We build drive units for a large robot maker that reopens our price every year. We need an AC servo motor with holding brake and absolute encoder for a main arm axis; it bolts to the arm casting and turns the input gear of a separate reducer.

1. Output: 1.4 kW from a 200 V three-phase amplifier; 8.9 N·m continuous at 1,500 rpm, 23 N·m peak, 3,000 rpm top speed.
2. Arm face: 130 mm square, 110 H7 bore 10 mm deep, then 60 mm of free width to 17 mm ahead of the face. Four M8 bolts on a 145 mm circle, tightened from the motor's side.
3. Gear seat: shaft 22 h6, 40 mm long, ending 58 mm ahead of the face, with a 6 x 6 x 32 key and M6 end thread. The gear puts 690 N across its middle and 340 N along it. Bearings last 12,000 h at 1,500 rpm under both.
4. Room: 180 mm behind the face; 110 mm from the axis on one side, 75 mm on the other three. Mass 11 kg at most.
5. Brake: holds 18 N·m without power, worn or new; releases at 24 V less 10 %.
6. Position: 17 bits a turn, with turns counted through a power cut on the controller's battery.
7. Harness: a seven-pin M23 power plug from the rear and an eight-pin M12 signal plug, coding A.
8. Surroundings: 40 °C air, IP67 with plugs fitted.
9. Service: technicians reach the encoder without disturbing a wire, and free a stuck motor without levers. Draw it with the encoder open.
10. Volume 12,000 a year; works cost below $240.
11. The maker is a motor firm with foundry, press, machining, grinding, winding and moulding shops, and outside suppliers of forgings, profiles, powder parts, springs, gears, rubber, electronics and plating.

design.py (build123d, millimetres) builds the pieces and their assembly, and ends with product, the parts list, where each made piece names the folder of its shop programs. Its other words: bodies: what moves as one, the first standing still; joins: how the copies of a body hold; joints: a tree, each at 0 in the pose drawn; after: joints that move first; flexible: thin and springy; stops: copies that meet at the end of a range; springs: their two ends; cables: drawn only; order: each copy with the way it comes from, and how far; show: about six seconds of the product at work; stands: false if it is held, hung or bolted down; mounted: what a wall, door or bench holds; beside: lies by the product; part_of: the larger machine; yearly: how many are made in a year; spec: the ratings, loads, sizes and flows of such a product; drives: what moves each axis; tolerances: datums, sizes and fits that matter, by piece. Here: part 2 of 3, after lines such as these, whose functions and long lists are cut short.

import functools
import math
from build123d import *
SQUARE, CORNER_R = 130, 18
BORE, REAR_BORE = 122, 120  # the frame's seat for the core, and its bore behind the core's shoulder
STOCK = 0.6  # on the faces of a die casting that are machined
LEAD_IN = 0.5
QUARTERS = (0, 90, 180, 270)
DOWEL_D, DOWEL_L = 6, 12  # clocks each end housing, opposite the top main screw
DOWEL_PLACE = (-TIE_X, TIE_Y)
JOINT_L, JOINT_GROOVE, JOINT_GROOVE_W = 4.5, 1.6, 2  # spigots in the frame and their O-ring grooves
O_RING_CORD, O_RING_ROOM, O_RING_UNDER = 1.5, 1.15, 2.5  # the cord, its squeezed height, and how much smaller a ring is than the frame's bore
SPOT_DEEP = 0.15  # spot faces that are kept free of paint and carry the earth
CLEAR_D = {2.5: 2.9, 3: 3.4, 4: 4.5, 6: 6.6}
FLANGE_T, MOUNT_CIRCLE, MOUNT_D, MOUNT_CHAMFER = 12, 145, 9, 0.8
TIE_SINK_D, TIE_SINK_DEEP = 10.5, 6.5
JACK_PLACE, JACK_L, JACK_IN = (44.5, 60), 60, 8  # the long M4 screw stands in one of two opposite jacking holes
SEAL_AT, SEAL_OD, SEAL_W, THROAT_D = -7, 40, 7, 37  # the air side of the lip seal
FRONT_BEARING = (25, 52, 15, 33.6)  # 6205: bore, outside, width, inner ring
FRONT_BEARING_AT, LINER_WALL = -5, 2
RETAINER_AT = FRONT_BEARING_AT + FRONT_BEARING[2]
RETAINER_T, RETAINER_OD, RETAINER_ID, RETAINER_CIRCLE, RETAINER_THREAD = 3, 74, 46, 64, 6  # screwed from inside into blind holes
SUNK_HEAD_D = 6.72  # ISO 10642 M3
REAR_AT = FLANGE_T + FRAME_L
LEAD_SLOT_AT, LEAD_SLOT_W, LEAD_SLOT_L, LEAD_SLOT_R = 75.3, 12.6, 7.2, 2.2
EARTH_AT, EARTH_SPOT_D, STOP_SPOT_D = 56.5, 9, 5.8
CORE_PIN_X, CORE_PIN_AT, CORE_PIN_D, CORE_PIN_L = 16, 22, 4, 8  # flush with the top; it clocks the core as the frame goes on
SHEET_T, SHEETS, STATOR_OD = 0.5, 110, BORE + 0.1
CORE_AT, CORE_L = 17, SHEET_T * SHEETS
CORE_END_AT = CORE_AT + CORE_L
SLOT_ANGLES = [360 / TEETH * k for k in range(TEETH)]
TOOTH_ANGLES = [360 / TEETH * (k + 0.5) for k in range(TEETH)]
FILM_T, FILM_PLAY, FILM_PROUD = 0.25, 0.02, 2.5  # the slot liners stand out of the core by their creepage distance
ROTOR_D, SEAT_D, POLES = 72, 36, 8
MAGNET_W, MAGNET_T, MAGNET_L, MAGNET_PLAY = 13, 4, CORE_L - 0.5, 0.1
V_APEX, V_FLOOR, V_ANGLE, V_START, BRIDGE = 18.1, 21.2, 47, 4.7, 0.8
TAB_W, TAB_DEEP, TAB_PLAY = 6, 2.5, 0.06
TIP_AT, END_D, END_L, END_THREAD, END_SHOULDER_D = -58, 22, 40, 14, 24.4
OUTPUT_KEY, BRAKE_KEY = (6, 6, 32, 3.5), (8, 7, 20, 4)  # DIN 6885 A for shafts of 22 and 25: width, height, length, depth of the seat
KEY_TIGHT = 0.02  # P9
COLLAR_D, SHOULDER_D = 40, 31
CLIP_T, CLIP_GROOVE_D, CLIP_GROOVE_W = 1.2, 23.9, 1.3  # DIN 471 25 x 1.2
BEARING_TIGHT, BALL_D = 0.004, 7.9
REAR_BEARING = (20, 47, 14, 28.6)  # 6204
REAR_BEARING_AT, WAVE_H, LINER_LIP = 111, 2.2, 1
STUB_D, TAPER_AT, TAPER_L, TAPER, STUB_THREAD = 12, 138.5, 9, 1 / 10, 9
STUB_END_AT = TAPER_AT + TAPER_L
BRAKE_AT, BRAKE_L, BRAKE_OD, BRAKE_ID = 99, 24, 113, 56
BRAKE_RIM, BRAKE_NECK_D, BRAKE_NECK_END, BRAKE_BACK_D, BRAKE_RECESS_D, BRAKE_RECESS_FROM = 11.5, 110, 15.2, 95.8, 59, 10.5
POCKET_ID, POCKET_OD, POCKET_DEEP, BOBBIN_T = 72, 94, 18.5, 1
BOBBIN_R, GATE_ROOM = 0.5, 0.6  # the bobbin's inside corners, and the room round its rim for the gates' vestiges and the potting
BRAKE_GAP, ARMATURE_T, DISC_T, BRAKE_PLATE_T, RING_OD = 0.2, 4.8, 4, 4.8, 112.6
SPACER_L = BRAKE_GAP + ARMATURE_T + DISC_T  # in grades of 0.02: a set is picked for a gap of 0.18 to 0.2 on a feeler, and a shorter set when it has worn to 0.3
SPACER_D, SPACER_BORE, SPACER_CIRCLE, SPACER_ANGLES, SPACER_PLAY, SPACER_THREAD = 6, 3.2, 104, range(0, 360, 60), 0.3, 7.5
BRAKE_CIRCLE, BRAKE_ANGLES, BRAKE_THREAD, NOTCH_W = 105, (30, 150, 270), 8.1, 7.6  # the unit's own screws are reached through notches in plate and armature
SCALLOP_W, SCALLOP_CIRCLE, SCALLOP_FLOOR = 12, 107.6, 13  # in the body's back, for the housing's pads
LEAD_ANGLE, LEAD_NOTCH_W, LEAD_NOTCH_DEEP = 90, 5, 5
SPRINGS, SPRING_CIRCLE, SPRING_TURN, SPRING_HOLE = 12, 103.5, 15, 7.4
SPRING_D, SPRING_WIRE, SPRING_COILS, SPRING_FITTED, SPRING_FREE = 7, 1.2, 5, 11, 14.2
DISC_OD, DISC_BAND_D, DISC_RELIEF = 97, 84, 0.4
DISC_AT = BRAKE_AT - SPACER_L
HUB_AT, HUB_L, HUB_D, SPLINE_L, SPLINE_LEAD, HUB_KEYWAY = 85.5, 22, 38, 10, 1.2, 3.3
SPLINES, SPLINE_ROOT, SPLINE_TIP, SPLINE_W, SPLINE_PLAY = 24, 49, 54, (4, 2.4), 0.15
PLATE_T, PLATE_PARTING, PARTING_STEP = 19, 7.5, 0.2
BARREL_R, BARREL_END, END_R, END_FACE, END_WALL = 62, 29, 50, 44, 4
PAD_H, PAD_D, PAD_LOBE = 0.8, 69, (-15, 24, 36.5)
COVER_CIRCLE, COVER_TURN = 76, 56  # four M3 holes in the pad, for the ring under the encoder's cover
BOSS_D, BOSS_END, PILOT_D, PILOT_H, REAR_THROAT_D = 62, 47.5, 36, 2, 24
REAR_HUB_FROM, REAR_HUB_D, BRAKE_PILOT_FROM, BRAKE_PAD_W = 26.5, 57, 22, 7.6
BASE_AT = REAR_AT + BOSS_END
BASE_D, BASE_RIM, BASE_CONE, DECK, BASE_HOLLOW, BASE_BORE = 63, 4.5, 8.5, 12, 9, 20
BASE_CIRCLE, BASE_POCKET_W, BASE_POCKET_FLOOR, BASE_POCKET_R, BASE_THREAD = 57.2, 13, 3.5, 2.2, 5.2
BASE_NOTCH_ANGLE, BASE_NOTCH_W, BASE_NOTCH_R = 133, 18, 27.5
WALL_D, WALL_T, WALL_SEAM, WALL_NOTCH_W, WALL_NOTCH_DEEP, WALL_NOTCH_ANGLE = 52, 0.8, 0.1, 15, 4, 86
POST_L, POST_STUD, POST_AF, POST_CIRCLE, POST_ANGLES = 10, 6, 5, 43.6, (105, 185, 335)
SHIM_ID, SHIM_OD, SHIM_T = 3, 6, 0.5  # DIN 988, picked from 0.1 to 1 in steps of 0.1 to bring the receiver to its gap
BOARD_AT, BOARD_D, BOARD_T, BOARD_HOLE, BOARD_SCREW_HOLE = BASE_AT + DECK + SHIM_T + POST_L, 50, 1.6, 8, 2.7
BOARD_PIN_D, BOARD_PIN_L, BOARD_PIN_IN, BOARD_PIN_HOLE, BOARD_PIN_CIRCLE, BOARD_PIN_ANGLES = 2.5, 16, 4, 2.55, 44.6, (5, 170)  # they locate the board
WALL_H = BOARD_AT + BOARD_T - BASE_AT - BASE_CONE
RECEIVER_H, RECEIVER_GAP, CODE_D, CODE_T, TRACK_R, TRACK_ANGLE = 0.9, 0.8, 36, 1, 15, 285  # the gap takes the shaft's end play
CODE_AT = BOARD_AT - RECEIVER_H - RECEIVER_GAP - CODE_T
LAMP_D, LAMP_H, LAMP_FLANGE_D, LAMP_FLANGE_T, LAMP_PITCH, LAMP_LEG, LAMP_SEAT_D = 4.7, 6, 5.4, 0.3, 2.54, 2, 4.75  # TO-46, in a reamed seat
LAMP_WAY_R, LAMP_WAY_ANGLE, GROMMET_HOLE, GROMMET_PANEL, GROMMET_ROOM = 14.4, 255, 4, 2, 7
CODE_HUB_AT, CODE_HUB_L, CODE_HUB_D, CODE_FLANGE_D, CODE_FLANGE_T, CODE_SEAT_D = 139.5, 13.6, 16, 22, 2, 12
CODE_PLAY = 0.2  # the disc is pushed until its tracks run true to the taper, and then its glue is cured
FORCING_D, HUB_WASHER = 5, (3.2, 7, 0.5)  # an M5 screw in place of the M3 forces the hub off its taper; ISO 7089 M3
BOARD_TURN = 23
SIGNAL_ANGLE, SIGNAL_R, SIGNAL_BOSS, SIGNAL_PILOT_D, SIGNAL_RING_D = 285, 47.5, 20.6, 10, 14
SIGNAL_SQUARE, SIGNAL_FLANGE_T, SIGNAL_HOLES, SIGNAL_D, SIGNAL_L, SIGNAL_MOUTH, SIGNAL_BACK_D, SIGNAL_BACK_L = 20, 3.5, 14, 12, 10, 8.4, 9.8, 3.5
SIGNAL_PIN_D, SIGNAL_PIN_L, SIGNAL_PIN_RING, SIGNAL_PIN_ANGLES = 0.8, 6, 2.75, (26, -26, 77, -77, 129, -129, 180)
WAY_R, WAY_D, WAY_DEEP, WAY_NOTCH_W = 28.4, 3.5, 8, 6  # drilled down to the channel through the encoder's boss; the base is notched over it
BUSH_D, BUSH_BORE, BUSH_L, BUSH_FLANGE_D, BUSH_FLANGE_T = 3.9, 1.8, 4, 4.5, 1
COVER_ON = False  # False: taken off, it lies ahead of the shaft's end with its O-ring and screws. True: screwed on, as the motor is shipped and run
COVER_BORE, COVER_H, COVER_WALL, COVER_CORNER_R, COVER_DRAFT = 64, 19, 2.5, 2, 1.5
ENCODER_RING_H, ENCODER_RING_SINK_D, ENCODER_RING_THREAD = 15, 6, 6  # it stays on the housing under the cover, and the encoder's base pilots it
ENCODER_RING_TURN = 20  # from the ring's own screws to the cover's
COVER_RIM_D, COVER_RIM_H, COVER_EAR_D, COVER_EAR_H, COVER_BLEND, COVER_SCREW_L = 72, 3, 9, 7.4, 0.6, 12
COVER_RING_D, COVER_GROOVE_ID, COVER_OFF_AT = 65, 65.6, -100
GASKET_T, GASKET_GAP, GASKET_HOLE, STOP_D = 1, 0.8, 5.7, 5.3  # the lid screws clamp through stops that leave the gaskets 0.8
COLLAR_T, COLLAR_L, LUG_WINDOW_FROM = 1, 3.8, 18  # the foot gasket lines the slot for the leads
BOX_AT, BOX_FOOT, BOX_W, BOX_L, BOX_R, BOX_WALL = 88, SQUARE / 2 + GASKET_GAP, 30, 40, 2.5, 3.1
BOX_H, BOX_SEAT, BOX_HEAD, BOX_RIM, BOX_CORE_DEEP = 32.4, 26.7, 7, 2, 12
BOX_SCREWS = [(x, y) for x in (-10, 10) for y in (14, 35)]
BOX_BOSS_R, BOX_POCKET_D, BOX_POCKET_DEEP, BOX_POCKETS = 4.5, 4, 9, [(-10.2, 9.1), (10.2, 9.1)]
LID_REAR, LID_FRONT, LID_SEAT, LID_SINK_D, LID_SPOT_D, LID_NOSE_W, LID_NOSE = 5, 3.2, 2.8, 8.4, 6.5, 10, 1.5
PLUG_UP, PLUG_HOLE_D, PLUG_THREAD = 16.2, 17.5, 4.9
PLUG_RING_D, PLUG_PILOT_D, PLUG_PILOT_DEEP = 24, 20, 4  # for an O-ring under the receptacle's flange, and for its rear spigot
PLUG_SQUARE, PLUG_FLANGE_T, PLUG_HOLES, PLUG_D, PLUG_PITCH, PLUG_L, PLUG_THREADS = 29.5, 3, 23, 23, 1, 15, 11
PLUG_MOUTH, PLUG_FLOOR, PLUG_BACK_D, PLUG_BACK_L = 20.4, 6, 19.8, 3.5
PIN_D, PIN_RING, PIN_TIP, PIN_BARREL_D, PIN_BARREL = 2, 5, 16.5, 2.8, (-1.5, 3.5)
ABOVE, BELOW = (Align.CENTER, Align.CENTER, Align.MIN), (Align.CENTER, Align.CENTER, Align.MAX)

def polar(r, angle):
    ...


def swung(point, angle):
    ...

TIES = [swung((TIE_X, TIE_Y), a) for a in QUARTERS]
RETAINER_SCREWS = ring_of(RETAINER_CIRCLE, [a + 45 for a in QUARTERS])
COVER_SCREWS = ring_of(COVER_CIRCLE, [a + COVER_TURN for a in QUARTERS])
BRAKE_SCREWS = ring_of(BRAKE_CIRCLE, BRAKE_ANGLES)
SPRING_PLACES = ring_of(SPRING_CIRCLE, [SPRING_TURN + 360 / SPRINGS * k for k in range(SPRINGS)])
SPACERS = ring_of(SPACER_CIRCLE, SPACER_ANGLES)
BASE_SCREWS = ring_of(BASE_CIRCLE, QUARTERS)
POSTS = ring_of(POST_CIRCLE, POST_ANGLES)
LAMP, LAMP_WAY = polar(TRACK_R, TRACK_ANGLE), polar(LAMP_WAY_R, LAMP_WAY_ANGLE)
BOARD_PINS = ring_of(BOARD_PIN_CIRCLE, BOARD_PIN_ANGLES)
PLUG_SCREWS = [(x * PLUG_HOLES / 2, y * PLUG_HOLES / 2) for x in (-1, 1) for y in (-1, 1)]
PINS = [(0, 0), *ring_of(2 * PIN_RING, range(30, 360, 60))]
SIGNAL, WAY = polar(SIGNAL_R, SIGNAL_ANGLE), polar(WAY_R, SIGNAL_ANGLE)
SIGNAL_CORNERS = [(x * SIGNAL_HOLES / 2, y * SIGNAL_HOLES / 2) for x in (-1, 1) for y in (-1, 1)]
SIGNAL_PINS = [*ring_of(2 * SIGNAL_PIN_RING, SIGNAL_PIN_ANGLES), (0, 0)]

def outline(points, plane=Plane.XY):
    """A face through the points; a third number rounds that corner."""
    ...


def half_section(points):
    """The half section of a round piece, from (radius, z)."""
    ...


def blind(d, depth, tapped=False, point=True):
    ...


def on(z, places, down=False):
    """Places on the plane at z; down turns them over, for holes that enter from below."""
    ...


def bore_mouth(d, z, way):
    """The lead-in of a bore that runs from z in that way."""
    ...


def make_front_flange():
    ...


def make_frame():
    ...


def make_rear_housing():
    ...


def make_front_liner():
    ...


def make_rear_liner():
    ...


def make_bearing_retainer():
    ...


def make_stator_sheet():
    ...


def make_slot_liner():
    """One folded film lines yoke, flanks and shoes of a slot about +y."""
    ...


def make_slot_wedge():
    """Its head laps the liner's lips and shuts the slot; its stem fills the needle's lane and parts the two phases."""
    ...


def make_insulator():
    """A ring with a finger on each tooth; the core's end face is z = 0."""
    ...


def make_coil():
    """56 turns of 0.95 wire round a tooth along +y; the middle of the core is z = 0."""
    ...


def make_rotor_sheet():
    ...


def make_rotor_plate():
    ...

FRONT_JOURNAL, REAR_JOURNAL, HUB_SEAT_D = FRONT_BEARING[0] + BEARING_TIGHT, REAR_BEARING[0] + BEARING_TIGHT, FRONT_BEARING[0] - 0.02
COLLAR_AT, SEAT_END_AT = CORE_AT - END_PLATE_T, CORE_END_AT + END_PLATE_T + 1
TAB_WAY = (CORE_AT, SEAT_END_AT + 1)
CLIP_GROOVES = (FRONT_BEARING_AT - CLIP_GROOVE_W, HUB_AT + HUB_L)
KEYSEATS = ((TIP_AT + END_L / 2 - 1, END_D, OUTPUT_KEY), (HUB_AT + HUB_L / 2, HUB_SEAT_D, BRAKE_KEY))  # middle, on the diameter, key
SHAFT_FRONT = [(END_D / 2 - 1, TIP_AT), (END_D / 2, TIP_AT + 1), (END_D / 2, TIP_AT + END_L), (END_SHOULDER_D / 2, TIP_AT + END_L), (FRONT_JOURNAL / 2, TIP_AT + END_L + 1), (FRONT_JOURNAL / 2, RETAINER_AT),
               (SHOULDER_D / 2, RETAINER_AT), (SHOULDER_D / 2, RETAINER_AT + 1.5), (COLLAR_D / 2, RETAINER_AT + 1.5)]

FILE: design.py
SHAFT_REAR = [((STUB_D - TAPER * TAPER_L) / 2, STUB_END_AT), (STUB_D / 2, TAPER_AT), (STUB_D / 2, REAR_BEARING_AT + REAR_BEARING[2] + 0.5), (REAR_JOURNAL / 2 - LEAD_IN, REAR_BEARING_AT + REAR_BEARING[2] + 0.5),
              (REAR_JOURNAL / 2, REAR_BEARING_AT + REAR_BEARING[2]), (REAR_JOURNAL / 2, REAR_BEARING_AT), (HUB_SEAT_D / 2 - 0.3, REAR_BEARING_AT), (HUB_SEAT_D / 2, REAR_BEARING_AT - 0.3), (HUB_SEAT_D / 2, HUB_AT),
              (SHOULDER_D / 2 - 0.5, HUB_AT), (SHOULDER_D / 2 - 0.5, SEAT_END_AT), (SEAT_D / 2 - LEAD_IN, SEAT_END_AT), (SEAT_D / 2, SEAT_END_AT - 1), (SEAT_D / 2, COLLAR_AT), (COLLAR_D / 2, COLLAR_AT)]


def make_shaft():
    with BuildPart() as shaft:
        revolve(half_section([(0, TIP_AT), *SHAFT_FRONT, *SHAFT_REAR[::-1], (0, STUB_END_AT)]), Axis.Z)
        for z in CLIP_GROOVES:
            revolve(half_section([(CLIP_GROOVE_D / 2, z), (14, z), (14, z + CLIP_GROOVE_W), (CLIP_GROOVE_D / 2, z + CLIP_GROOVE_W)]), Axis.Z, mode=Mode.SUBTRACT)
        for middle, d, (wide, high, long, deep) in KEYSEATS:
            with BuildSketch(Plane.XZ.offset(deep - d / 2)):
                with Locations((0, middle)):
                    SlotOverall(long, wide - KEY_TIGHT, rotation=90)
            extrude(amount=-high, mode=Mode.SUBTRACT)
        with BuildSketch(Plane.XZ.offset(TAB_DEEP - SEAT_D / 2)):  # keyway for the sheets' tabs
            with Locations((0, sum(TAB_WAY) / 2)):
                SlotCenterToCenter(TAB_WAY[1] - TAB_WAY[0], TAB_W, rotation=90)
        extrude(amount=-COLLAR_D / 2, mode=Mode.SUBTRACT)
        with Locations(on(TIP_AT, [(0, 0)], down=True)):
            add(blind(6, END_THREAD, tapped=True), mode=Mode.SUBTRACT)
        with Locations((0, 0, STUB_END_AT)):
            add(blind(3, STUB_THREAD, tapped=True), mode=Mode.SUBTRACT)
    return shaft.part


# ================================================================ brake
BRAKE_OUT = [((BRAKE_OD - 0.06) / 2, 0), ((BRAKE_OD - 0.06) / 2, BRAKE_RIM), (BRAKE_NECK_D / 2, SCALLOP_FLOOR), (BRAKE_NECK_D / 2, BRAKE_NECK_END), (BRAKE_BACK_D / 2, BRAKE_L)]
BRAKE_IN = [*bore_mouth(BRAKE_RECESS_D, BRAKE_L, -1), (BRAKE_RECESS_D / 2, BRAKE_RECESS_FROM), (BRAKE_ID / 2, BRAKE_RECESS_FROM - 1), (BRAKE_ID / 2, 0)]


def make_brake_body():
    with BuildPart() as body:
        pocket = [(POCKET_ID / 2, 0), (POCKET_ID / 2, POCKET_DEEP), (POCKET_OD / 2, POCKET_DEEP), (POCKET_OD / 2, 0)]
        revolve(half_section([*pocket, *BRAKE_OUT, *BRAKE_IN]), Axis.Z)
        with BuildSketch(Plane.XY.offset(SCALLOP_FLOOR)):
            for a in BRAKE_ANGLES:
                with Locations(polar(SCALLOP_CIRCLE / 2 + 5, a)):
                    SlotCenterToCenter(10, SCALLOP_W, rotation=a)
        extrude(amount=BRAKE_L, mode=Mode.SUBTRACT)
        with Locations(BRAKE_SCREWS):
            Hole(CLEAR_D[4] / 2)
        with Locations(SPRING_PLACES):
            Hole(SPRING_HOLE / 2, SPRING_FITTED - BRAKE_GAP)
        with Locations(on(0, SPACERS, down=True)):
            add(blind(3, SPACER_THREAD, tapped=True), mode=Mode.SUBTRACT)
        with Locations((0, (POCKET_OD + BRAKE_OD) / 4, 0)):  # the coil's leads leave at the top
            Box(LEAD_NOTCH_W, 12, 2 * LEAD_NOTCH_DEEP, mode=Mode.SUBTRACT)
    return body.part


BOBBIN_L, BOBBIN_IN, BOBBIN_OUT = POCKET_DEEP - 0.3, POCKET_ID / 2 + 0.05, POCKET_OD / 2 - GATE_ROOM
BOBBIN_BARREL, BOBBIN_OUTER_R = BOBBIN_IN + 0.2 + BOBBIN_T, BOBBIN_R + BOBBIN_T
BOBBIN_ROOM = [(BOBBIN_OUT, BOBBIN_T), (BOBBIN_BARREL, BOBBIN_T + 0.2, BOBBIN_R), (BOBBIN_BARREL, BOBBIN_L - BOBBIN_T - 0.2, BOBBIN_R), (BOBBIN_OUT, BOBBIN_L - BOBBIN_T)]


def make_bobbin():
    with BuildPart() as bobbin:
        revolve(half_section([(BOBBIN_IN + 0.2, 0, BOBBIN_OUTER_R), (BOBBIN_OUT, 0), *BOBBIN_ROOM, (BOBBIN_OUT, BOBBIN_L), (BOBBIN_IN, BOBBIN_L, BOBBIN_OUTER_R)]), Axis.Z)
    return bobbin.part


def make_brake_coil():
    """680 turns of 0.425 wire: 22 ohms, 26 W at 24 V. At 140 C and 10 % low, it still pulls the armature across a gap of 0.33."""
    with BuildPart() as coil:
        revolve(half_section(BOBBIN_ROOM), Axis.Z)
    return coil.part


def make_brake_spring():
    with BuildPart() as spring:
        with BuildSketch():
            Circle(SPRING_D / 2)
            Circle(SPRING_D / 2 - SPRING_WIRE, mode=Mode.SUBTRACT)
        extrude(amount=SPRING_FITTED)
    return spring.part


# angle, width, circle of the notch's round end
PLATE_NOTCHES = [(a, NOTCH_W, BRAKE_CIRCLE) for a in (*BRAKE_ANGLES, LEAD_ANGLE)]
ARMATURE_NOTCHES = PLATE_NOTCHES + [(a, SPACER_D + SPACER_PLAY, SPACER_CIRCLE) for a in SPACER_ANGLES]


def notched_ring(notches):
    with BuildSketch() as ring:
        Circle(RING_OD / 2)
        Circle(BRAKE_ID / 2, mode=Mode.SUBTRACT)
        for a, width, circle in notches:
            with Locations(polar(circle / 2 + 5, a)):
                SlotCenterToCenter(10, width, rotation=a, mode=Mode.SUBTRACT)
    return ring.sketch


def make_armature():
    with BuildPart() as armature:
        extrude(notched_ring(ARMATURE_NOTCHES), amount=ARMATURE_T)
    return armature.part


def make_brake_plate():
    """The friction face is z = 0."""
    with BuildPart() as plate:
        extrude(notched_ring(PLATE_NOTCHES), amount=BRAKE_PLATE_T)
        with Locations(on(BRAKE_PLATE_T, SPACERS)):
            CounterSinkHole(CLEAR_D[3] / 2, SUNK_HEAD_D / 2, counter_sink_angle=90)
    return plate.part


def make_spacer():
    with BuildPart() as spacer:
        with BuildSketch():
            Circle(SPACER_D / 2)
            Circle(SPACER_BORE / 2, mode=Mode.SUBTRACT)
        extrude(amount=SPACER_L)
    return spacer.part


def spline_outline(play=0):
    root, tip = SPLINE_ROOT / 2 + 2 * play, SPLINE_TIP / 2 + 2 * play
    tooth = [(root, -SPLINE_W[0] / 2 - play * 0.4), (tip, -SPLINE_W[1] / 2 - play * 0.4), (tip, SPLINE_W[1] / 2 + play * 0.4), (root, SPLINE_W[0] / 2 + play * 0.4)]
    return [swung(p, 360 / SPLINES * k) for k in range(SPLINES) for p in tooth]


def make_friction_disc(stock=0):
    with BuildPart() as disc:
        with BuildSketch(Plane.XY.offset(-stock)):
            Circle(DISC_OD / 2)
            add(outline(spline_outline(SPLINE_PLAY)), mode=Mode.SUBTRACT)
        extrude(amount=DISC_T + 2 * stock)
        for face, way in ((0, 1), (DISC_T, -1)):  # only the outer band rubs, and the teeth have a lead-in
            relief = [(0, -1), (DISC_BAND_D / 2 + 2, -1), (DISC_BAND_D / 2 - 0.8, DISC_RELIEF), (SPLINE_TIP / 2 - 0.5, DISC_RELIEF), (SPLINE_ROOT / 2, DISC_RELIEF + LEAD_IN), (0, DISC_RELIEF + LEAD_IN)]
            revolve(half_section([(r, face + way * z) for r, z in relief]), Axis.Z, mode=Mode.SUBTRACT)
    return disc.part


def hub_bore(d=FRONT_BEARING[0]):
    with BuildSketch() as bore:
        Circle(d / 2)
        RectangleRounded(BRAKE_KEY[0] + 0.03, FRONT_BEARING[0] / 2 + HUB_KEYWAY, 0.25, align=(Align.CENTER, Align.MIN))
    return bore.sketch


SPLINE_CHAMFER = [(SPLINE_ROOT / 2 + 0.3, SPLINE_L), (SPLINE_TIP / 2 + 0.3, SPLINE_L - SPLINE_LEAD)]  # on the end that enters the disc


def make_brake_hub():
    with BuildPart() as hub:
        extrude(outline(spline_outline()), amount=SPLINE_L)
        revolve(half_section([*SPLINE_CHAMFER, (SPLINE_CHAMFER[1][0], SPLINE_L)]), Axis.Z, mode=Mode.SUBTRACT)
        Cylinder(HUB_D / 2, HUB_L, align=ABOVE)
        extrude(hub_bore(), amount=HUB_L, mode=Mode.SUBTRACT)
    return hub.part


# ================================================================ encoder
WALL_SEAT_R = WALL_D / 2 - WALL_T - 0.05
BASE_OUT = [(BASE_D / 2, 0), (BASE_D / 2, BASE_RIM), (WALL_D / 2 + 0.5, BASE_CONE), (WALL_SEAT_R, BASE_CONE), (WALL_SEAT_R, DECK - LEAD_IN), (WALL_SEAT_R - LEAD_IN, DECK)]
BASE_IN = [*bore_mouth(PILOT_D, 0, 1), (PILOT_D / 2, BASE_HOLLOW), (BASE_BORE / 2, BASE_HOLLOW), (BASE_BORE / 2, DECK)]
# angle, width, distance of the inner wall, floor
BASE_POCKETS = [*[(a, BASE_POCKET_W, WALL_D / 2, BASE_POCKET_FLOOR) for a in QUARTERS], (BASE_NOTCH_ANGLE, BASE_NOTCH_W, BASE_NOTCH_R, 0),
                (SIGNAL_ANGLE, WAY_NOTCH_W, WALL_D / 2, 0)]  # for the signal lead


def make_encoder_base():
    with BuildPart() as base:
        revolve(half_section(BASE_OUT + BASE_IN[::-1]), Axis.Z)
        for angle, width, wall, floor in BASE_POCKETS:
            with BuildSketch(Plane.XY.offset(floor)):
                with Locations(polar(wall + 6, angle)):
                    RectangleRounded(12, width, BASE_POCKET_R, rotation=angle)
            extrude(amount=DECK, mode=Mode.SUBTRACT)
        with Locations(BASE_SCREWS):
            Hole(CLEAR_D[2.5] / 2)
        with Locations(LAMP):  # for the lamp, the board's pins, and the grommet that the lamp's leads come up through
            Hole(LAMP_SEAT_D / 2)
        with Locations(on(DECK, BOARD_PINS)):
            add(blind(BOARD_PIN_D, BOARD_PIN_IN + 0.5), mode=Mode.SUBTRACT)
        with Locations(on(BASE_HOLLOW, [LAMP_WAY], down=True)):
            CounterBoreHole(GROMMET_HOLE / 2, GROMMET_ROOM / 2, DECK - BASE_HOLLOW - GROMMET_PANEL)
        with Locations(on(DECK, POSTS)):
            add(blind(2.5, POST_STUD + 0.7, tapped=True), mode=Mode.SUBTRACT)
    return base.part


def make_encoder_wall():
    """A rolled strip: its seam lies at -y and its notch at +y."""
    with BuildPart() as wall:
        with BuildSketch():
            Circle(WALL_D / 2)
            Circle(WALL_D / 2 - WALL_T, mode=Mode.SUBTRACT)
            Rectangle(WALL_SEAM, WALL_D, align=(Align.CENTER, Align.MAX), mode=Mode.SUBTRACT)
        extrude(amount=WALL_H)
        half = math.degrees(WALL_NOTCH_W / WALL_D)
        extrude(outline([(0, 0), polar(WALL_D, 90 - half), polar(WALL_D, 90 + half)], Plane.XY.offset(WALL_H - WALL_NOTCH_DEEP)), amount=WALL_NOTCH_DEEP, dir=(0, 0, 1), mode=Mode.SUBTRACT)
    return wall.part


CODE_SEAT, CODE_SOCKET = CODE_AT - CODE_HUB_AT, STUB_END_AT + 1 - CODE_HUB_AT
CODE_MOUTH_D = STUB_D - TAPER * (CODE_HUB_AT - TAPER_AT)
CODE_HUB_OUT = [(CODE_HUB_D / 2, 0), (CODE_HUB_D / 2, CODE_SEAT - CODE_FLANGE_T), (CODE_FLANGE_D / 2, CODE_SEAT - CODE_FLANGE_T), (CODE_FLANGE_D / 2, CODE_SEAT), ((CODE_SEAT_D - CODE_PLAY) / 2, CODE_SEAT), ((CODE_SEAT_D - CODE_PLAY) / 2, CODE_HUB_L)]
CODE_HUB_IN = [(CODE_MOUTH_D / 2 + 0.3, 0), ((CODE_MOUTH_D - TAPER * 0.3) / 2, 0.3), ((CODE_MOUTH_D - TAPER * CODE_SOCKET) / 2, CODE_SOCKET), (FORCING_D / 2, CODE_SOCKET), (FORCING_D / 2, CODE_HUB_L)]


def make_code_hub():
    with BuildPart() as hub:
        revolve(half_section(CODE_HUB_OUT + CODE_HUB_IN[::-1]), Axis.Z)
    return hub.part


def make_encoder_board():
    with BuildPart() as board:
        with BuildSketch():
            Circle(BOARD_D / 2)
            Circle(BOARD_HOLE / 2, mode=Mode.SUBTRACT)
            with Locations([swung(p, -BOARD_TURN) for p in POSTS]):
                Circle(BOARD_SCREW_HOLE / 2, mode=Mode.SUBTRACT)
            with Locations([swung(p, -BOARD_TURN) for p in BOARD_PINS]):
                Circle(BOARD_PIN_HOLE / 2, mode=Mode.SUBTRACT)
        extrude(amount=BOARD_T)
    return board.part


@functools.cache
def cover_casting():
    k, slope, bore, roof = STOCK, math.tan(math.radians(COVER_DRAFT)), COVER_BORE / 2, COVER_H - COVER_WALL
    wall, rim = bore + COVER_WALL, COVER_RIM_D / 2
    section = [(0, roof), (bore - slope * roof, roof, COVER_CORNER_R), (bore + slope * k, -k), (rim, -k), (rim - 0.2, COVER_RIM_H), (wall - slope * COVER_RIM_H, COVER_RIM_H + 1.5, 1.5),
               (wall - slope * COVER_H, COVER_H, COVER_CORNER_R + COVER_WALL), (0, COVER_H)]
    with BuildPart() as casting:
        revolve(half_section(section), Axis.Z)
        with BuildSketch(Plane.XY.offset(-k)):  # an ear for each screw
            with PolarLocations(COVER_CIRCLE / 2, 4, COVER_TURN):
                Circle(COVER_EAR_D / 2)
                Rectangle(COVER_CIRCLE / 2 - bore - 0.5, COVER_EAR_D, align=(Align.MAX, Align.CENTER))
        extrude(amount=k + COVER_EAR_H + SPOT_STOCK, taper=2)
        fillet(casting.edges(Select.NEW).filter_by_position(Axis.Z, 0, COVER_H), COVER_BLEND)
        with BuildSketch(Plane.XY.offset(-k)):  # cored holes
            with Locations(COVER_SCREWS):
                Circle(CLEAR_D[3] / 2 - 0.15)
        extrude(amount=k + COVER_EAR_H + SPOT_STOCK, taper=2, mode=Mode.SUBTRACT)
    return casting.part


def make_encoder_cover():
    with BuildPart() as cover:
        add(cover_casting())
        split(bisect_by=Plane.XY)
        with BuildSketch():  # the O-ring's groove
            Circle(COVER_GROOVE_ID / 2 + JOINT_GROOVE_W)
            Circle(COVER_GROOVE_ID / 2, mode=Mode.SUBTRACT)
        extrude(amount=O_RING_ROOM, mode=Mode.SUBTRACT)
        with Locations(on(COVER_EAR_H, COVER_SCREWS)):
            Hole(CLEAR_D[3] / 2)
            Cylinder(LID_SPOT_D / 2, COVER_H, align=ABOVE, mode=Mode.SUBTRACT)
    return cover.part


def make_encoder_ring():
    """A slice of a profile; its own screws are sunk, and the cover's are tapped into it."""
    with BuildPart() as ring:
        cover_threads = [swung(p, ENCODER_RING_TURN) for p in COVER_SCREWS]
        with BuildSketch():
            Circle(COVER_RIM_D / 2)
            with Locations(COVER_SCREWS + cover_threads):
                Circle(COVER_EAR_D / 2)
            Circle(COVER_BORE / 2, mode=Mode.SUBTRACT)
        extrude(amount=ENCODER_RING_H)
        with BuildSketch():  # its O-ring's groove
            Circle(COVER_GROOVE_ID / 2 + JOINT_GROOVE_W)
            Circle(COVER_GROOVE_ID / 2, mode=Mode.SUBTRACT)
        extrude(amount=O_RING_ROOM, mode=Mode.SUBTRACT)
        with Locations(on(ENCODER_RING_H, COVER_SCREWS)):
            CounterBoreHole(CLEAR_D[3] / 2, ENCODER_RING_SINK_D / 2, ENCODER_RING_H - COVER_EAR_H)
        with Locations(on(ENCODER_RING_H, cover_threads)):
            add(blind(3, ENCODER_RING_THREAD, tapped=True), mode=Mode.SUBTRACT)
    return ring.part


# ================================================================ connector box
def window_points(start=BOX_HEAD + BOX_RIM, inset=0):
    """The room between the box's walls and its four bosses."""
    (x, rear), (_, front) = BOX_SCREWS[2:]
    boss, side, r = BOX_BOSS_R + inset, BOX_W / 2 - BOX_WALL - inset, 1.5 - inset
    half = [(x - boss, start + inset, r), (x - boss, rear + boss, boss), (side, rear + boss, r), (side, front - boss, r), (x - boss, front - boss, boss), (x - boss, BOX_L - BOX_WALL - inset, r)]
    return half + [(-x, y, r) for x, y, r in half[::-1]]


def box_points(start):
    return [(-BOX_W / 2, start, 1), (BOX_W / 2, start, 1), (BOX_W / 2, BOX_L, BOX_R), (-BOX_W / 2, BOX_L, BOX_R)]


LID_FROM = BOX_HEAD + 0.5
FOOT_STOP, SPOT_STOCK = GASKET_GAP + SPOT_DEEP, 0.3  # the stops under the box and the screws' seats on the lid are faced bare
LID_WINDOW = window_points(LID_FROM + BOX_WALL)


@functools.cache
def plug_core():
    with BuildPart() as core:
        for d, deep in ((PLUG_HOLE_D, BOX_HEAD + BOX_RIM + 0.8), (PLUG_PILOT_D, PLUG_PILOT_DEEP - STOCK)):
            with BuildSketch(Plane.XZ.offset(STOCK)):
                with Locations((0, PLUG_UP)):
                    Circle(d / 2 - 0.4)
            extrude(amount=-(STOCK + deep), taper=3)
    return core.part

@functools.cache
def box_casting():
    with BuildPart() as casting:
        extrude(outline(box_points(-STOCK)), amount=BOX_H, taper=0.7)
        step = [(BOX_HEAD + 0.3, BOX_SEAT), (BOX_L + 1, BOX_SEAT), (BOX_L + 1, BOX_H + 1), (BOX_HEAD, BOX_H + 1)]  # the lid lies in front of the receptacle's wall
        extrude(outline(step, Plane.YZ), amount=BOX_W, both=True, mode=Mode.SUBTRACT)
        loft([outline(window_points()), outline(window_points(inset=0.45), Plane.XY.offset(BOX_SEAT))], ruled=True, mode=Mode.SUBTRACT)
        with BuildSketch():  # cored from the foot
            with Locations(BOX_POCKETS):
                Circle(BOX_POCKET_D / 2)
        extrude(amount=BOX_POCKET_DEEP, taper=3, mode=Mode.SUBTRACT)
        add(plug_core(), mode=Mode.SUBTRACT)
        for face, high in ((0, -FOOT_STOP - SPOT_STOCK), (BOX_SEAT, GASKET_GAP)):  # the gaskets' stops, each with a cored lead for its screw's hole
            with BuildSketch(Plane.XY.offset(face)):
                with Locations(BOX_SCREWS):
                    Circle(STOP_D / 2)
            extrude(amount=high, taper=3)
            with BuildSketch(Plane.XY.offset(face + high)):
                with Locations(BOX_SCREWS):
                    Circle(CLEAR_D[3] / 2 - 0.25)
            extrude(amount=-math.copysign(BOX_CORE_DEEP, high), taper=1.5, mode=Mode.SUBTRACT)
    return casting.part


def make_connector_box():
    with BuildPart() as box:
        add(box_casting())
        split(bisect_by=Plane.XZ, keep=Keep.BOTTOM)
        split(bisect_by=Plane.XY.offset(-FOOT_STOP))
        with Locations(BOX_SCREWS):
            Hole(CLEAR_D[3] / 2)
        with Locations(Plane.XZ * Pos(0, PLUG_UP)):
            CounterBoreHole(PLUG_HOLE_D / 2, PLUG_PILOT_D / 2, PLUG_PILOT_DEEP, BOX_HEAD + BOX_RIM + 1)
            Hole(PLUG_RING_D / 2, O_RING_ROOM)
            with Locations(PLUG_SCREWS):
                add(blind(2.5, PLUG_THREAD, tapped=True), mode=Mode.SUBTRACT)
    return box.part


@functools.cache
def lid_casting():
    seat = LID_SEAT + SPOT_STOCK
    with BuildPart() as casting:
        with BuildSketch() as plan:
            add(outline(box_points(LID_FROM)))
            with Locations((0, BOX_L - 2)):
                RectangleRounded(LID_NOSE_W, 4 + 2 * LID_NOSE, LID_NOSE)
        extrude(amount=LID_REAR, taper=3)
        extrude(outline([(LID_FROM - 1, LID_REAR + 0.05), (BOX_L + LID_NOSE, LID_FRONT), (BOX_L + LID_NOSE, LID_REAR + 1), (LID_FROM - 1, LID_REAR + 1)], Plane.YZ), amount=BOX_W, both=True, mode=Mode.SUBTRACT)
        with BuildSketch(Plane.XY.offset(LID_REAR + 0.5)):  # the screws' seats open to the sides, and the front ones to the front
            for x, y in BOX_SCREWS:
                ahead = 5 * (y > BOX_L / 2)
                with Locations((x + math.copysign(5, x), y + ahead)):
                    RectangleRounded(LID_SINK_D + 11.6, LID_SINK_D + 2 * ahead, LID_SINK_D / 2 - 0.1)
        extrude(amount=seat - LID_REAR - 0.5, taper=10, mode=Mode.SUBTRACT)
        with BuildSketch(Plane.XY.offset(seat)):
            with Locations(BOX_SCREWS):
                Circle(CLEAR_D[3] / 2 + 0.15)
        extrude(amount=-seat, taper=3, mode=Mode.SUBTRACT)
    return casting.part


def make_box_lid():
    with BuildPart() as lid:
        add(lid_casting())
        with Locations(on(LID_SEAT, BOX_SCREWS)):
            Cylinder(LID_SPOT_D / 2, LID_REAR, align=ABOVE, mode=Mode.SUBTRACT)
    return lid.part


def gasket_sketch(start):
    with BuildSketch() as flat:
        add(outline(box_points(start)))
        with Locations(BOX_SCREWS):
            Circle(GASKET_HOLE / 2, mode=Mode.SUBTRACT)
    return flat.sketch


def make_foot_gasket():
    with BuildPart() as gasket:
        extrude(gasket_sketch(0), amount=GASKET_T)
        with BuildSketch():
            with Locations((0, BOX_AT - LEAD_SLOT_AT)):
                RectangleRounded(LEAD_SLOT_W, LEAD_SLOT_L, LEAD_SLOT_R)
        extrude(amount=-COLLAR_L)
        with BuildSketch():
            with Locations((0, BOX_AT - LEAD_SLOT_AT)):
                RectangleRounded(LEAD_SLOT_W - 2 * COLLAR_T, LEAD_SLOT_L - 2 * COLLAR_T, LEAD_SLOT_R - COLLAR_T)
            with Locations((0, LUG_WINDOW_FROM)):
                RectangleRounded(2 * (BOX_SCREWS[2][0] - BOX_BOSS_R), BOX_L - BOX_WALL - LUG_WINDOW_FROM, 1.5, align=(Align.CENTER, Align.MIN))
        extrude(amount=COLLAR_L, both=True, mode=Mode.SUBTRACT)
    return gasket.part


def make_lid_gasket():
    with BuildPart() as gasket:
        extrude(gasket_sketch(LID_FROM), amount=GASKET_T)
        extrude(outline(LID_WINDOW), amount=GASKET_T, both=True, mode=Mode.SUBTRACT)
    return gasket.part


# ================================================================ bought parts
def make_receptacle():
    """The flange's back is z = 0."""
    r, mouth = PLUG_D / 2, PLUG_FLANGE_T + PLUG_L
    thread = [p for k in range(PLUG_THREADS) for p in ((r, mouth - 1 - k * PLUG_PITCH), (r - 0.5, mouth - 1 - (k + 0.42) * PLUG_PITCH), (r, mouth - 1 - (k + 0.84) * PLUG_PITCH))]
    with BuildPart() as shell:
        with BuildSketch():
            RectangleRounded(PLUG_SQUARE, PLUG_SQUARE, 3)
            with Locations(PLUG_SCREWS):
                Circle(3.05 / 2, mode=Mode.SUBTRACT)
        extrude(amount=PLUG_FLANGE_T)
        fillet(shell.faces().sort_by(Axis.Z)[-1].outer_wire().edges(), 0.6)
        revolve(half_section([(0, -PLUG_BACK_L), (0, PLUG_FLOOR), (PLUG_MOUTH / 2, PLUG_FLOOR), (PLUG_MOUTH / 2, mouth), (r - 0.6, mouth), *thread, (r, 1), (PLUG_BACK_D / 2, 1), (PLUG_BACK_D / 2, -PLUG_BACK_L)]), Axis.Z)
        with Locations((0, PLUG_MOUTH / 2, PLUG_FLOOR)):  # the key that clocks the plug
            Box(1.6, 1.6, mouth - PLUG_FLOOR - 1.5, align=ABOVE)
        with Locations(on(-PLUG_BACK_L, PINS, down=True)):  # the pins' barrels lie sunk in the insert
            CounterBoreHole((PIN_D - 0.01) / 2, PIN_BARREL_D / 2 + 0.1, PLUG_BACK_L + PIN_BARREL[1])
    return shell.part


def make_receptacle_pin():
    with BuildPart() as pin:
        back, shoulder = PIN_BARREL
        revolve(half_section([(0, PIN_TIP), (PIN_D / 2, PIN_TIP, 0.9), (PIN_D / 2, shoulder), (PIN_BARREL_D / 2, shoulder), (PIN_BARREL_D / 2, back), (0, back)]), Axis.Z)
    return pin.part


def make_signal_receptacle():
    """The flange's back is z = 0; the leads are potted in its rear spigot."""
    r, mouth = SIGNAL_D / 2, SIGNAL_FLANGE_T + SIGNAL_L
    with BuildPart() as shell:
        with BuildSketch():
            RectangleRounded(SIGNAL_SQUARE, SIGNAL_SQUARE, 3)
            with Locations(SIGNAL_CORNERS):
                Circle(CLEAR_D[2.5] / 2, mode=Mode.SUBTRACT)
        extrude(amount=SIGNAL_FLANGE_T)
        revolve(half_section([(0, -SIGNAL_BACK_L), (0, SIGNAL_FLANGE_T), (SIGNAL_MOUTH / 2, SIGNAL_FLANGE_T), (SIGNAL_MOUTH / 2, mouth), (r - 0.6, mouth), (r, mouth - 0.6), (r, 1),
                              (SIGNAL_BACK_D / 2, 1), (SIGNAL_BACK_D / 2, LEAD_IN - SIGNAL_BACK_L), (SIGNAL_BACK_D / 2 - LEAD_IN, -SIGNAL_BACK_L)]), Axis.Z)
        with Locations((SIGNAL_MOUTH / 2, 0, SIGNAL_FLANGE_T)):  # the key that clocks the plug
            Box(1.4, 0.9, SIGNAL_L - 1, align=ABOVE)
        with Locations(on(SIGNAL_FLANGE_T, SIGNAL_PINS)):
            Cylinder(SIGNAL_PIN_D / 2, SIGNAL_PIN_L, align=ABOVE)
    return shell.part


def make_lead_bush():
    """The underside of its flange is z = 0."""
    bore, r, rim = BUSH_BORE / 2, BUSH_D / 2, BUSH_FLANGE_D / 2
    with BuildPart() as bush:
        revolve(half_section([(bore, BUSH_FLANGE_T), (rim, BUSH_FLANGE_T), (rim, 0), (r, 0), (r, LEAD_IN - BUSH_L), (r - 0.3, -BUSH_L), (bore, -BUSH_L)]), Axis.Z)
    return bush.part


HEADS = {2.5: (4.5, 2.5, 2), 3: (5.5, 3, 2.5), 4: (7, 4, 3), 6: (10, 6, 5)}  # ISO 4762: diameter, height, key
PAN_HEADS = {2.5: (5, 2.1), 4: (8, 3.1)}  # ISO 7045


def shank(d, length):
    return [(d / 2, 0), (d / 2, -length + d * 0.12), (d * 0.38, -length), (0, -length)]


def make_cap_screw(d, length):
    head, high, key = HEADS[d]
    with BuildPart() as screw:
        revolve(half_section([(0, high), (head * 0.45, high), (head / 2, high * 0.9), (head / 2, 0), *shank(d, length)]), Axis.Z)
        with BuildSketch(Plane.XY.offset(high)):
            RegularPolygon(key / 2, 6, major_radius=False)
        extrude(amount=-0.55 * high, mode=Mode.SUBTRACT)
    return screw.part


def make_button_screw(length):
    """ISO 7380 M3."""
    with BuildPart() as screw:
        revolve(half_section([(0, 1.65), (1.3, 1.65), (2.85, 0.4), (2.85, 0), *shank(3, length)]), Axis.Z)
        with BuildSketch(Plane.XY.offset(1.65)):
            RegularPolygon(1, 6, major_radius=False)
        extrude(amount=-1.1, mode=Mode.SUBTRACT)
    return screw.part


def make_sunk_screw(length):
    """ISO 10642 M3."""
    with BuildPart() as screw:
        revolve(half_section([(0, 0), (SUNK_HEAD_D / 2, 0), (1.5, 1.5 - SUNK_HEAD_D / 2), *shank(3, length)[1:]]), Axis.Z)
        with BuildSketch():
            RegularPolygon(1, 6, major_radius=False)
        extrude(amount=-1.3, mode=Mode.SUBTRACT)
    return screw.part


def make_pan_screw(d, length):
    head, high = PAN_HEADS[d]
    with BuildPart() as screw:
        revolve(half_section([(0, high), (head / 2, high, 0.55 * high), (head / 2, 0), *shank(d, length)]), Axis.Z)
        with BuildSketch(Plane.XY.offset(high)):
            Rectangle(0.5 * head, 0.12 * head)
            Rectangle(0.12 * head, 0.5 * head)
        extrude(amount=-0.55 * high, mode=Mode.SUBTRACT)
    return screw.part


def make_inner_ring(bearing):
    bore, outside, width, shoulder = bearing
    with BuildPart() as ring:
        revolve(half_section([(bore / 2, 0), (shoulder / 2, 0), (shoulder / 2, width), (bore / 2, width)]), Axis.Z)
        with Locations((0, 0, width / 2)):
            Torus((bore + outside) / 4, BALL_D / 2 + 0.02, mode=Mode.SUBTRACT)
    return ring.part


def make_outer_ring(bearing):
    """With its balls and seals."""
    bore, outside, width, shoulder = bearing
    a, b, c = shoulder / 2 + 0.05, outside / 2 - 3.5, outside / 2
    with BuildPart() as ring:
        revolve(half_section([(a, 0.3), (b, 0.3), (b, 0), (c, 0), (c, width), (b, width), (b, width - 0.3), (a, width - 0.3)]), Axis.Z)
        with Locations((0, 0, width / 2)):
            Torus((bore + outside) / 4, BALL_D / 2)
    return ring.part


def make_shaft_seal():
    """Its air side is z = 0."""
    r, h, w = FRONT_BEARING[0] / 2, (SEAL_OD - FRONT_BEARING[0]) / 2, SEAL_W
    ring = [(0.93, 0), (1, 0.1), (1, 0.9), (0.93, 1), (0.76, 1), (0.72, 0.95), (0.72, 0.28)]
    lip = [(0.3, 0.28), (0.25, 0.42), (0.3, 0.56), (0.3, 0.76), (0.36, 0.8), (0.36, 0.88), (0.3, 0.95), (0.23, 0.95), (0, 0.72), (0.205, 0.28), (0.22, 0)]
    with BuildPart() as seal:
        with BuildSketch(Plane.XZ):
            add(outline([(r + a * h, b * w) for a, b in ring] + [(r + a * w, b * w) for a, b in lip]))
            with Locations((r + 0.34 * w, 0.66 * w)):
                Circle(0.07 * w)  # the garter spring
        revolve(axis=Axis.Z)
    return seal.part


def make_wave_washer():
    wave = (WAVE_H - 0.6) / 2
    crest = lambda r: Edge.make_spline([(*polar(r, a), wave + wave * math.cos(math.radians(3 * a))) for a in range(0, 360, 10)], periodic=True)
    with BuildPart() as washer:
        extrude(Face.make_surface_from_curves(crest(19.6), crest(23.3)), amount=0.6, dir=(0, 0, 1))
    return washer.part


def make_key(size):
    wide, high, long, _ = size
    with BuildPart() as key:
        with BuildSketch():
            SlotOverall(long, wide)
        extrude(amount=high)
        chamfer(key.faces().sort_by(Axis.Z)[0].edges() + key.faces().sort_by(Axis.Z)[-1].edges(), 0.3)
    return key.part


def make_circlip():
    inner, lug, back, gap, wide = CLIP_GROOVE_D / 2, 4.4, 3, 4.2, 4
    across = (gap + wide) / 2
    with BuildPart() as ring:
        with BuildSketch():
            with Locations((0, 0.2 * back)):
                Circle(inner + 0.8 * back)
            with Locations((-across, -0.6 * inner), (across, -0.6 * inner)):
                Rectangle(wide, inner + lug, align=(Align.CENTER, Align.MAX))
            Circle(inner + lug, mode=Mode.INTERSECT)
            Circle(inner, mode=Mode.SUBTRACT)
            Rectangle(gap, inner + 2 * lug, align=(Align.CENTER, Align.MAX), mode=Mode.SUBTRACT)
            down = math.sqrt((inner + lug - 2) ** 2 - across**2)
            with Locations((-across, -down), (across, -down)):
                Circle(1, mode=Mode.SUBTRACT)  # for the pliers
        extrude(amount=CLIP_T)
    return ring.part


def make_o_ring(bore):
    with BuildPart() as ring:
        Torus((bore + O_RING_CORD) / 2, O_RING_CORD / 2)
    return ring.part


def make_dowel(d, length):
    with BuildPart() as dowel:
        Cylinder(d / 2, length, align=ABOVE)
        chamfer(dowel.edges().filter_by(GeomType.CIRCLE), d / 10)
    return dowel.part


def make_magnet():
    with BuildPart() as magnet:
        Box(MAGNET_W, MAGNET_T, MAGNET_L, align=ABOVE)
    return magnet.part


def make_code_disc():
    with BuildPart() as disc:
        with BuildSketch():
            Circle(CODE_D / 2)
            Circle(CODE_SEAT_D / 2, mode=Mode.SUBTRACT)
        extrude(amount=CODE_T)
    return disc.part


def make_lamp():
    """The top of its flange is z = 0."""
    r, rim = LAMP_D / 2, LAMP_FLANGE_D / 2
    with BuildPart() as lamp:
        revolve(half_section([(0, -LAMP_FLANGE_T), (rim, -LAMP_FLANGE_T), (rim, 0), (r, 0), (r, LAMP_H - 1.6), (r - 0.4, LAMP_H - 1.6), (r - 0.4, LAMP_H, 1.5), (0, LAMP_H)]), Axis.Z)
        with Locations((-LAMP_PITCH / 2, 0), (LAMP_PITCH / 2, 0)):
            Cylinder(0.23, LAMP_LEG, align=BELOW)
    return lamp.part


def make_washer(bore, outside, thick):
    with BuildPart() as washer:
        with BuildSketch():
            Circle(outside / 2)
            Circle(bore / 2, mode=Mode.SUBTRACT)
        extrude(amount=thick)
    return washer.part


def make_grommet():
    """The panel's outer face is z = 0."""
    neck, rim, thick = GROMMET_HOLE / 2, 3.25, 1.2
    low = -GROMMET_PANEL - thick
    with BuildPart() as grommet:
        revolve(half_section([(1.25, thick), (rim, thick, 0.48), (rim, 0, 0.48), (neck, 0), (neck, -GROMMET_PANEL), (rim, -GROMMET_PANEL, 0.48), (rim, low, 0.48), (1.25, low)]), Axis.Z)
    return grommet.part


def make_board_post():
    with BuildPart() as post:
        with BuildSketch():
            RegularPolygon(POST_AF / 2, 6, major_radius=False)
        extrude(amount=POST_L)
        Cylinder(1.25, POST_STUD, align=BELOW)
        with Locations((0, 0, POST_L)):
            Hole(1.25, 5)
    return post.part


LUG_D, LUG_HOLE, LUG_T, LUG_TUBE, LUG_REACH, LUG_BARREL = 8, 4.3, 0.8, 3.9, 6.5, (2.5, 7.5)  # DIN 46234, its barrel bent up
LOCK_WASHER, SERRATED_WASHER = (4.1, 7.6, 0.9), (4.3, 8, 0.5)


def make_earth_lug():
    with BuildPart() as lug:
        with BuildSketch():
            Circle(LUG_D / 2)
            Rectangle(LUG_REACH, LUG_TUBE - 0.9, align=(Align.MIN, Align.CENTER))
            Circle(LUG_HOLE / 2, mode=Mode.SUBTRACT)
        extrude(amount=LUG_T)
        with Locations((LUG_REACH, 0, 0)):
            Box(LUG_T, LUG_TUBE - 0.9, LUG_BARREL[0], align=ABOVE)
        with Locations((LUG_REACH, 0, LUG_BARREL[0])):
            Cylinder(LUG_TUBE / 2, LUG_BARREL[1] - LUG_BARREL[0], align=ABOVE)
    return lug.part


def make_lock_washer():
    with BuildPart() as washer:
        add(make_washer(*LOCK_WASHER))
        Box(LOCK_WASHER[1], 0.25, 4, align=(Align.MIN, Align.CENTER, Align.CENTER), mode=Mode.SUBTRACT)
    return washer.part


def make_serrated_washer():
    """Pressed flat."""
    with BuildPart() as washer:
        add(make_washer(*SERRATED_WASHER))
        with PolarLocations(SERRATED_WASHER[1] / 2, 11):
            Box(1.8, 0.3, 4, mode=Mode.SUBTRACT)
    return washer.part


# ================================================================ assembly
MOTOR = Location((0, 0, SQUARE / 2), (90, 0, 0))  # the motor lies on its side, the encoder toward -y
BOX = MOTOR * Location((0, BOX_FOOT, BOX_AT), (-90, 0, 0))
LID_UP = BOX_SEAT + GASKET_GAP
PLUG_Y = BOX_FOOT + PLUG_UP
SQUEEZE = (GASKET_T - GASKET_GAP) / 2
LUG_Y = SQUARE / 2 - SPOT_DEEP + SERRATED_WASHER[2]
PLATE_AT, DECK_AT, HUB_END_AT = DISC_AT - BRAKE_PLATE_T, BASE_AT + DECK, CODE_HUB_AT + CODE_HUB_L


def at(s, place=(0, 0), turn=0, over=False):
    """s behind the flange; over turns a piece end for end."""
    return MOTOR * Pos(*place, s) * Rot(0, 0, turn) * Rot(0, 180 * over, 0)


ENCODER_RING_AT = REAR_AT + END_FACE + PAD_H
COVER = at(ENCODER_RING_AT + ENCODER_RING_H, turn=ENCODER_RING_TURN) if COVER_ON else Location((0, -COVER_OFF_AT, O_RING_CORD - O_RING_ROOM))  # off, it rests on its O-ring
COVER_RING_UP, COVER_SCREW_UP = (O_RING_ROOM / 2, COVER_EAR_H) if COVER_ON else (O_RING_ROOM - O_RING_CORD / 2, COVER_SCREW_L - COVER.position.Z)


def on_top(s, y, x=0):
    """On a face that looks up, with the piece's x toward the encoder."""
    return MOTOR * Location(Plane((x, y, s), x_dir=(0, 0, 1), z_dir=(0, 1, 0)))


def magnet_place(pole, side):
    x, y = swung((V_START + MAGNET_W / 2, MAGNET_PLAY + MAGNET_T / 2), V_ANGLE)
    return at(CORE_AT, turn=360 / POLES * pole) * Pos(side * x, V_APEX + y) * Rot(0, 0, side * V_ANGLE)


if __name__ == "__main__":
    stator_sheet, rotor_sheet, insulator, coil, magnet = make_stator_sheet(), make_rotor_sheet(), make_insulator(), make_coil(), make_magnet()
    rotor_plate, spring, spacer, post, pin = make_rotor_plate(), make_brake_spring(), make_spacer(), make_board_post(), make_receptacle_pin()
    slot_liner, slot_wedge, shim = make_slot_liner(), make_slot_wedge(), make_washer(SHIM_ID, SHIM_OD, SHIM_T)
    dowel, board_pin, circlip = make_dowel(DOWEL_D, DOWEL_L), make_dowel(BOARD_PIN_D, BOARD_PIN_L), make_circlip()
    main_screw, front_screw, retainer_screw = make_cap_screw(6, 30), make_cap_screw(6, 16), make_sunk_screw(8)
    brake_screw, plate_screw, base_screw = make_cap_screw(4, 20), make_sunk_screw(20), make_cap_screw(2.5, 8)
    lid_screw, pan_screw = make_button_screw(35), make_pan_screw(2.5, 6)
    cover_screw = make_cap_screw(3, COVER_SCREW_L)
    groove = JOINT_GROOVE + JOINT_GROOVE_W / 2
    assembly = Compound(children=[
        at(0) * make_front_flange(),  # Front flange-1
        at(FLANGE_T) * make_frame(),  # Frame-1
        at(REAR_AT) * make_rear_housing(),  # Rear housing-1
        *[at(REAR_AT + PLATE_T, p) * main_screw for p in TIES],  # Main screw
        *[at(TIE_SINK_DEEP, p, over=True) * front_screw for p in TIES],  # Front screw
        *[at(s - DOWEL_L / 2, DOWEL_PLACE) * dowel for s in (FLANGE_T, REAR_AT)],  # Dowel
        at(FLANGE_T + groove) * make_o_ring(BORE - O_RING_UNDER),  # O-ring-1
        at(REAR_AT - groove) * make_o_ring(REAR_BORE - O_RING_UNDER),  # Rear O-ring-1
        at(FLANGE_T + JACK_L - JACK_IN, JACK_PLACE) * make_cap_screw(4, JACK_L),  # Long screw-1
        at(FRONT_BEARING_AT) * make_front_liner(),  # Front liner-1
        at(FRONT_BEARING_AT) * make_outer_ring(FRONT_BEARING),  # Front bearing outer ring-1
        at(FRONT_BEARING_AT) * make_inner_ring(FRONT_BEARING),  # Front bearing inner ring-1
        at(RETAINER_AT) * make_bearing_retainer(),  # Bearing retainer-1
        *[at(RETAINER_AT + RETAINER_T, p) * retainer_screw for p in RETAINER_SCREWS],  # Retainer screw
        at(SEAL_AT, over=True) * make_shaft_seal(),  # Shaft seal-1
        *[at(CORE_AT + k * SHEET_T) * stator_sheet for k in range(SHEETS)],  # Stator sheet
        on_top(CORE_PIN_AT, SQUARE / 2 - CORE_PIN_L, CORE_PIN_X) * make_dowel(CORE_PIN_D, CORE_PIN_L),  # Core pin-1
        *[at(CORE_AT - FILM_PROUD, turn=a) * slot_liner for a in SLOT_ANGLES],  # Slot liner
        *[at(CORE_AT - FILM_PROUD, turn=a) * slot_wedge for a in SLOT_ANGLES],  # Slot wedge
        *[at(s, over=s == CORE_AT) * insulator for s in (CORE_AT, CORE_END_AT)],  # Insulator
        *[at(CORE_AT + CORE_L / 2, turn=a - 90) * coil for a in TOOTH_ANGLES],  # Stator coil
        at(0) * make_shaft(),  # Shaft-1
        *[at(s) * rotor_plate for s in (COLLAR_AT, CORE_END_AT)],  # Rotor plate
        *[at(CORE_AT + k * SHEET_T) * rotor_sheet for k in range(SHEETS)],  # Rotor sheet
        *[magnet_place(pole, side) * magnet for pole in range(POLES) for side in (-1, 1)],  # Magnet
        *[at(s) * circlip for s in (FRONT_BEARING_AT - CLIP_T, HUB_AT + HUB_L)],  # Circlip
        on_top(KEYSEATS[0][0], END_D / 2 - OUTPUT_KEY[3]) * make_key(OUTPUT_KEY),  # Output key-1
        on_top(KEYSEATS[1][0], HUB_SEAT_D / 2 - BRAKE_KEY[3]) * make_key(BRAKE_KEY),  # Brake key-1
        at(HUB_AT) * make_brake_hub(),  # Brake hub-1
        at(REAR_BEARING_AT) * make_inner_ring(REAR_BEARING),  # Rear bearing inner ring-1
        at(REAR_BEARING_AT) * make_outer_ring(REAR_BEARING),  # Rear bearing outer ring-1
        at(REAR_AT + REAR_HUB_FROM) * make_rear_liner(),  # Rear liner-1
        at(REAR_BEARING_AT + REAR_BEARING[2]) * make_wave_washer(),  # Wave washer-1
        at(BRAKE_AT) * make_brake_body(),  # Brake body-1
        at(BRAKE_AT + POCKET_DEEP - BOBBIN_L) * make_bobbin(),  # Brake bobbin-1
        at(BRAKE_AT + POCKET_DEEP - BOBBIN_L) * make_brake_coil(),  # Brake coil-1
        *[at(BRAKE_AT, p, over=True) * brake_screw for p in BRAKE_SCREWS],  # Brake screw
        *[at(BRAKE_AT - BRAKE_GAP, p) * spring for p in SPRING_PLACES],  # Brake spring
        at(DISC_AT + DISC_T) * make_armature(),  # Armature-1
        at(DISC_AT) * make_friction_disc(),  # Friction disc-1
        *[at(DISC_AT, p) * spacer for p in SPACERS],  # Spacer
        at(DISC_AT, over=True) * make_brake_plate(),  # Brake plate-1
        *[at(PLATE_AT, p, over=True) * plate_screw for p in SPACERS],  # Plate screw
        at(BASE_AT) * make_encoder_base(),  # Encoder base-1
        *[at(BASE_AT + BASE_POCKET_FLOOR, p) * base_screw for p in BASE_SCREWS],  # Base screw
        at(BASE_AT + BASE_CONE, turn=WALL_NOTCH_ANGLE - 90) * make_encoder_wall(),  # Encoder wall-1
        at(BASE_AT + BASE_HOLLOW, LAMP, turn=TRACK_ANGLE) * make_lamp(),  # Encoder lamp-1
        at(DECK_AT, LAMP_WAY) * make_grommet(),  # Grommet-1
        *[at(DECK_AT - BOARD_PIN_IN, p) * board_pin for p in BOARD_PINS],  # Board pin
        *[at(DECK_AT, p) * shim for p in POSTS],  # Post shim
        *[at(DECK_AT + SHIM_T, p, turn=a + 90) * post for p, a in zip(POSTS, POST_ANGLES)],  # Board post
        at(CODE_HUB_AT) * make_code_hub(),  # Code hub-1
        at(CODE_AT) * make_code_disc(),  # Code disc-1
        at(HUB_END_AT) * make_washer(*HUB_WASHER),  # Hub washer-1
        at(HUB_END_AT + HUB_WASHER[2]) * make_cap_screw(3, 12),  # Hub screw-1
        at(BOARD_AT, turn=BOARD_TURN) * make_encoder_board(),  # Encoder board-1
        *[at(BOARD_AT + BOARD_T, p) * pan_screw for p in POSTS],  # Board screw
        on_top(EARTH_AT, SQUARE / 2 - SPOT_DEEP) * make_serrated_washer(),  # Serrated washer-1
        on_top(EARTH_AT, LUG_Y) * make_earth_lug(),  # Earth lug-1
        on_top(EARTH_AT, LUG_Y + LUG_T) * make_lock_washer(),  # Lock washer-1
        on_top(EARTH_AT, LUG_Y + LUG_T + LOCK_WASHER[2]) * make_pan_screw(4, 6),  # Earth screw-1
        BOX * Pos(0, 0, SQUEEZE - GASKET_T) * make_foot_gasket(),  # Foot gasket-1
        BOX * make_connector_box(),  # Connector box-1
        BOX * Pos(0, 0, BOX_SEAT - SQUEEZE) * make_lid_gasket(),  # Lid gasket-1
        BOX * Pos(0, 0, LID_UP) * make_box_lid(),  # Box lid-1
        *[BOX * Pos(*p, LID_UP + LID_SEAT) * lid_screw for p in BOX_SCREWS],  # Lid screw
        at(BOX_AT - O_RING_ROOM / 2, (0, PLUG_Y)) * make_o_ring(PLUG_PILOT_D),  # Receptacle O-ring-1
        at(BOX_AT, (0, PLUG_Y)) * make_receptacle(),  # Receptacle-1
        *[at(BOX_AT, (x, PLUG_Y + y)) * pin for x, y in PINS],  # Receptacle pin
        *[at(BOX_AT + PLUG_FLANGE_T, (x, PLUG_Y + y)) * pan_screw for x, y in PLUG_SCREWS],  # Receptacle screw
        at(BASE_AT, WAY) * make_lead_bush(),  # Lead bush-1
        at(BASE_AT - O_RING_ROOM / 2, SIGNAL) * make_o_ring(SIGNAL_PILOT_D),  # Signal O-ring-1
        at(BASE_AT, SIGNAL, turn=SIGNAL_ANGLE) * make_signal_receptacle(),  # Signal receptacle-1
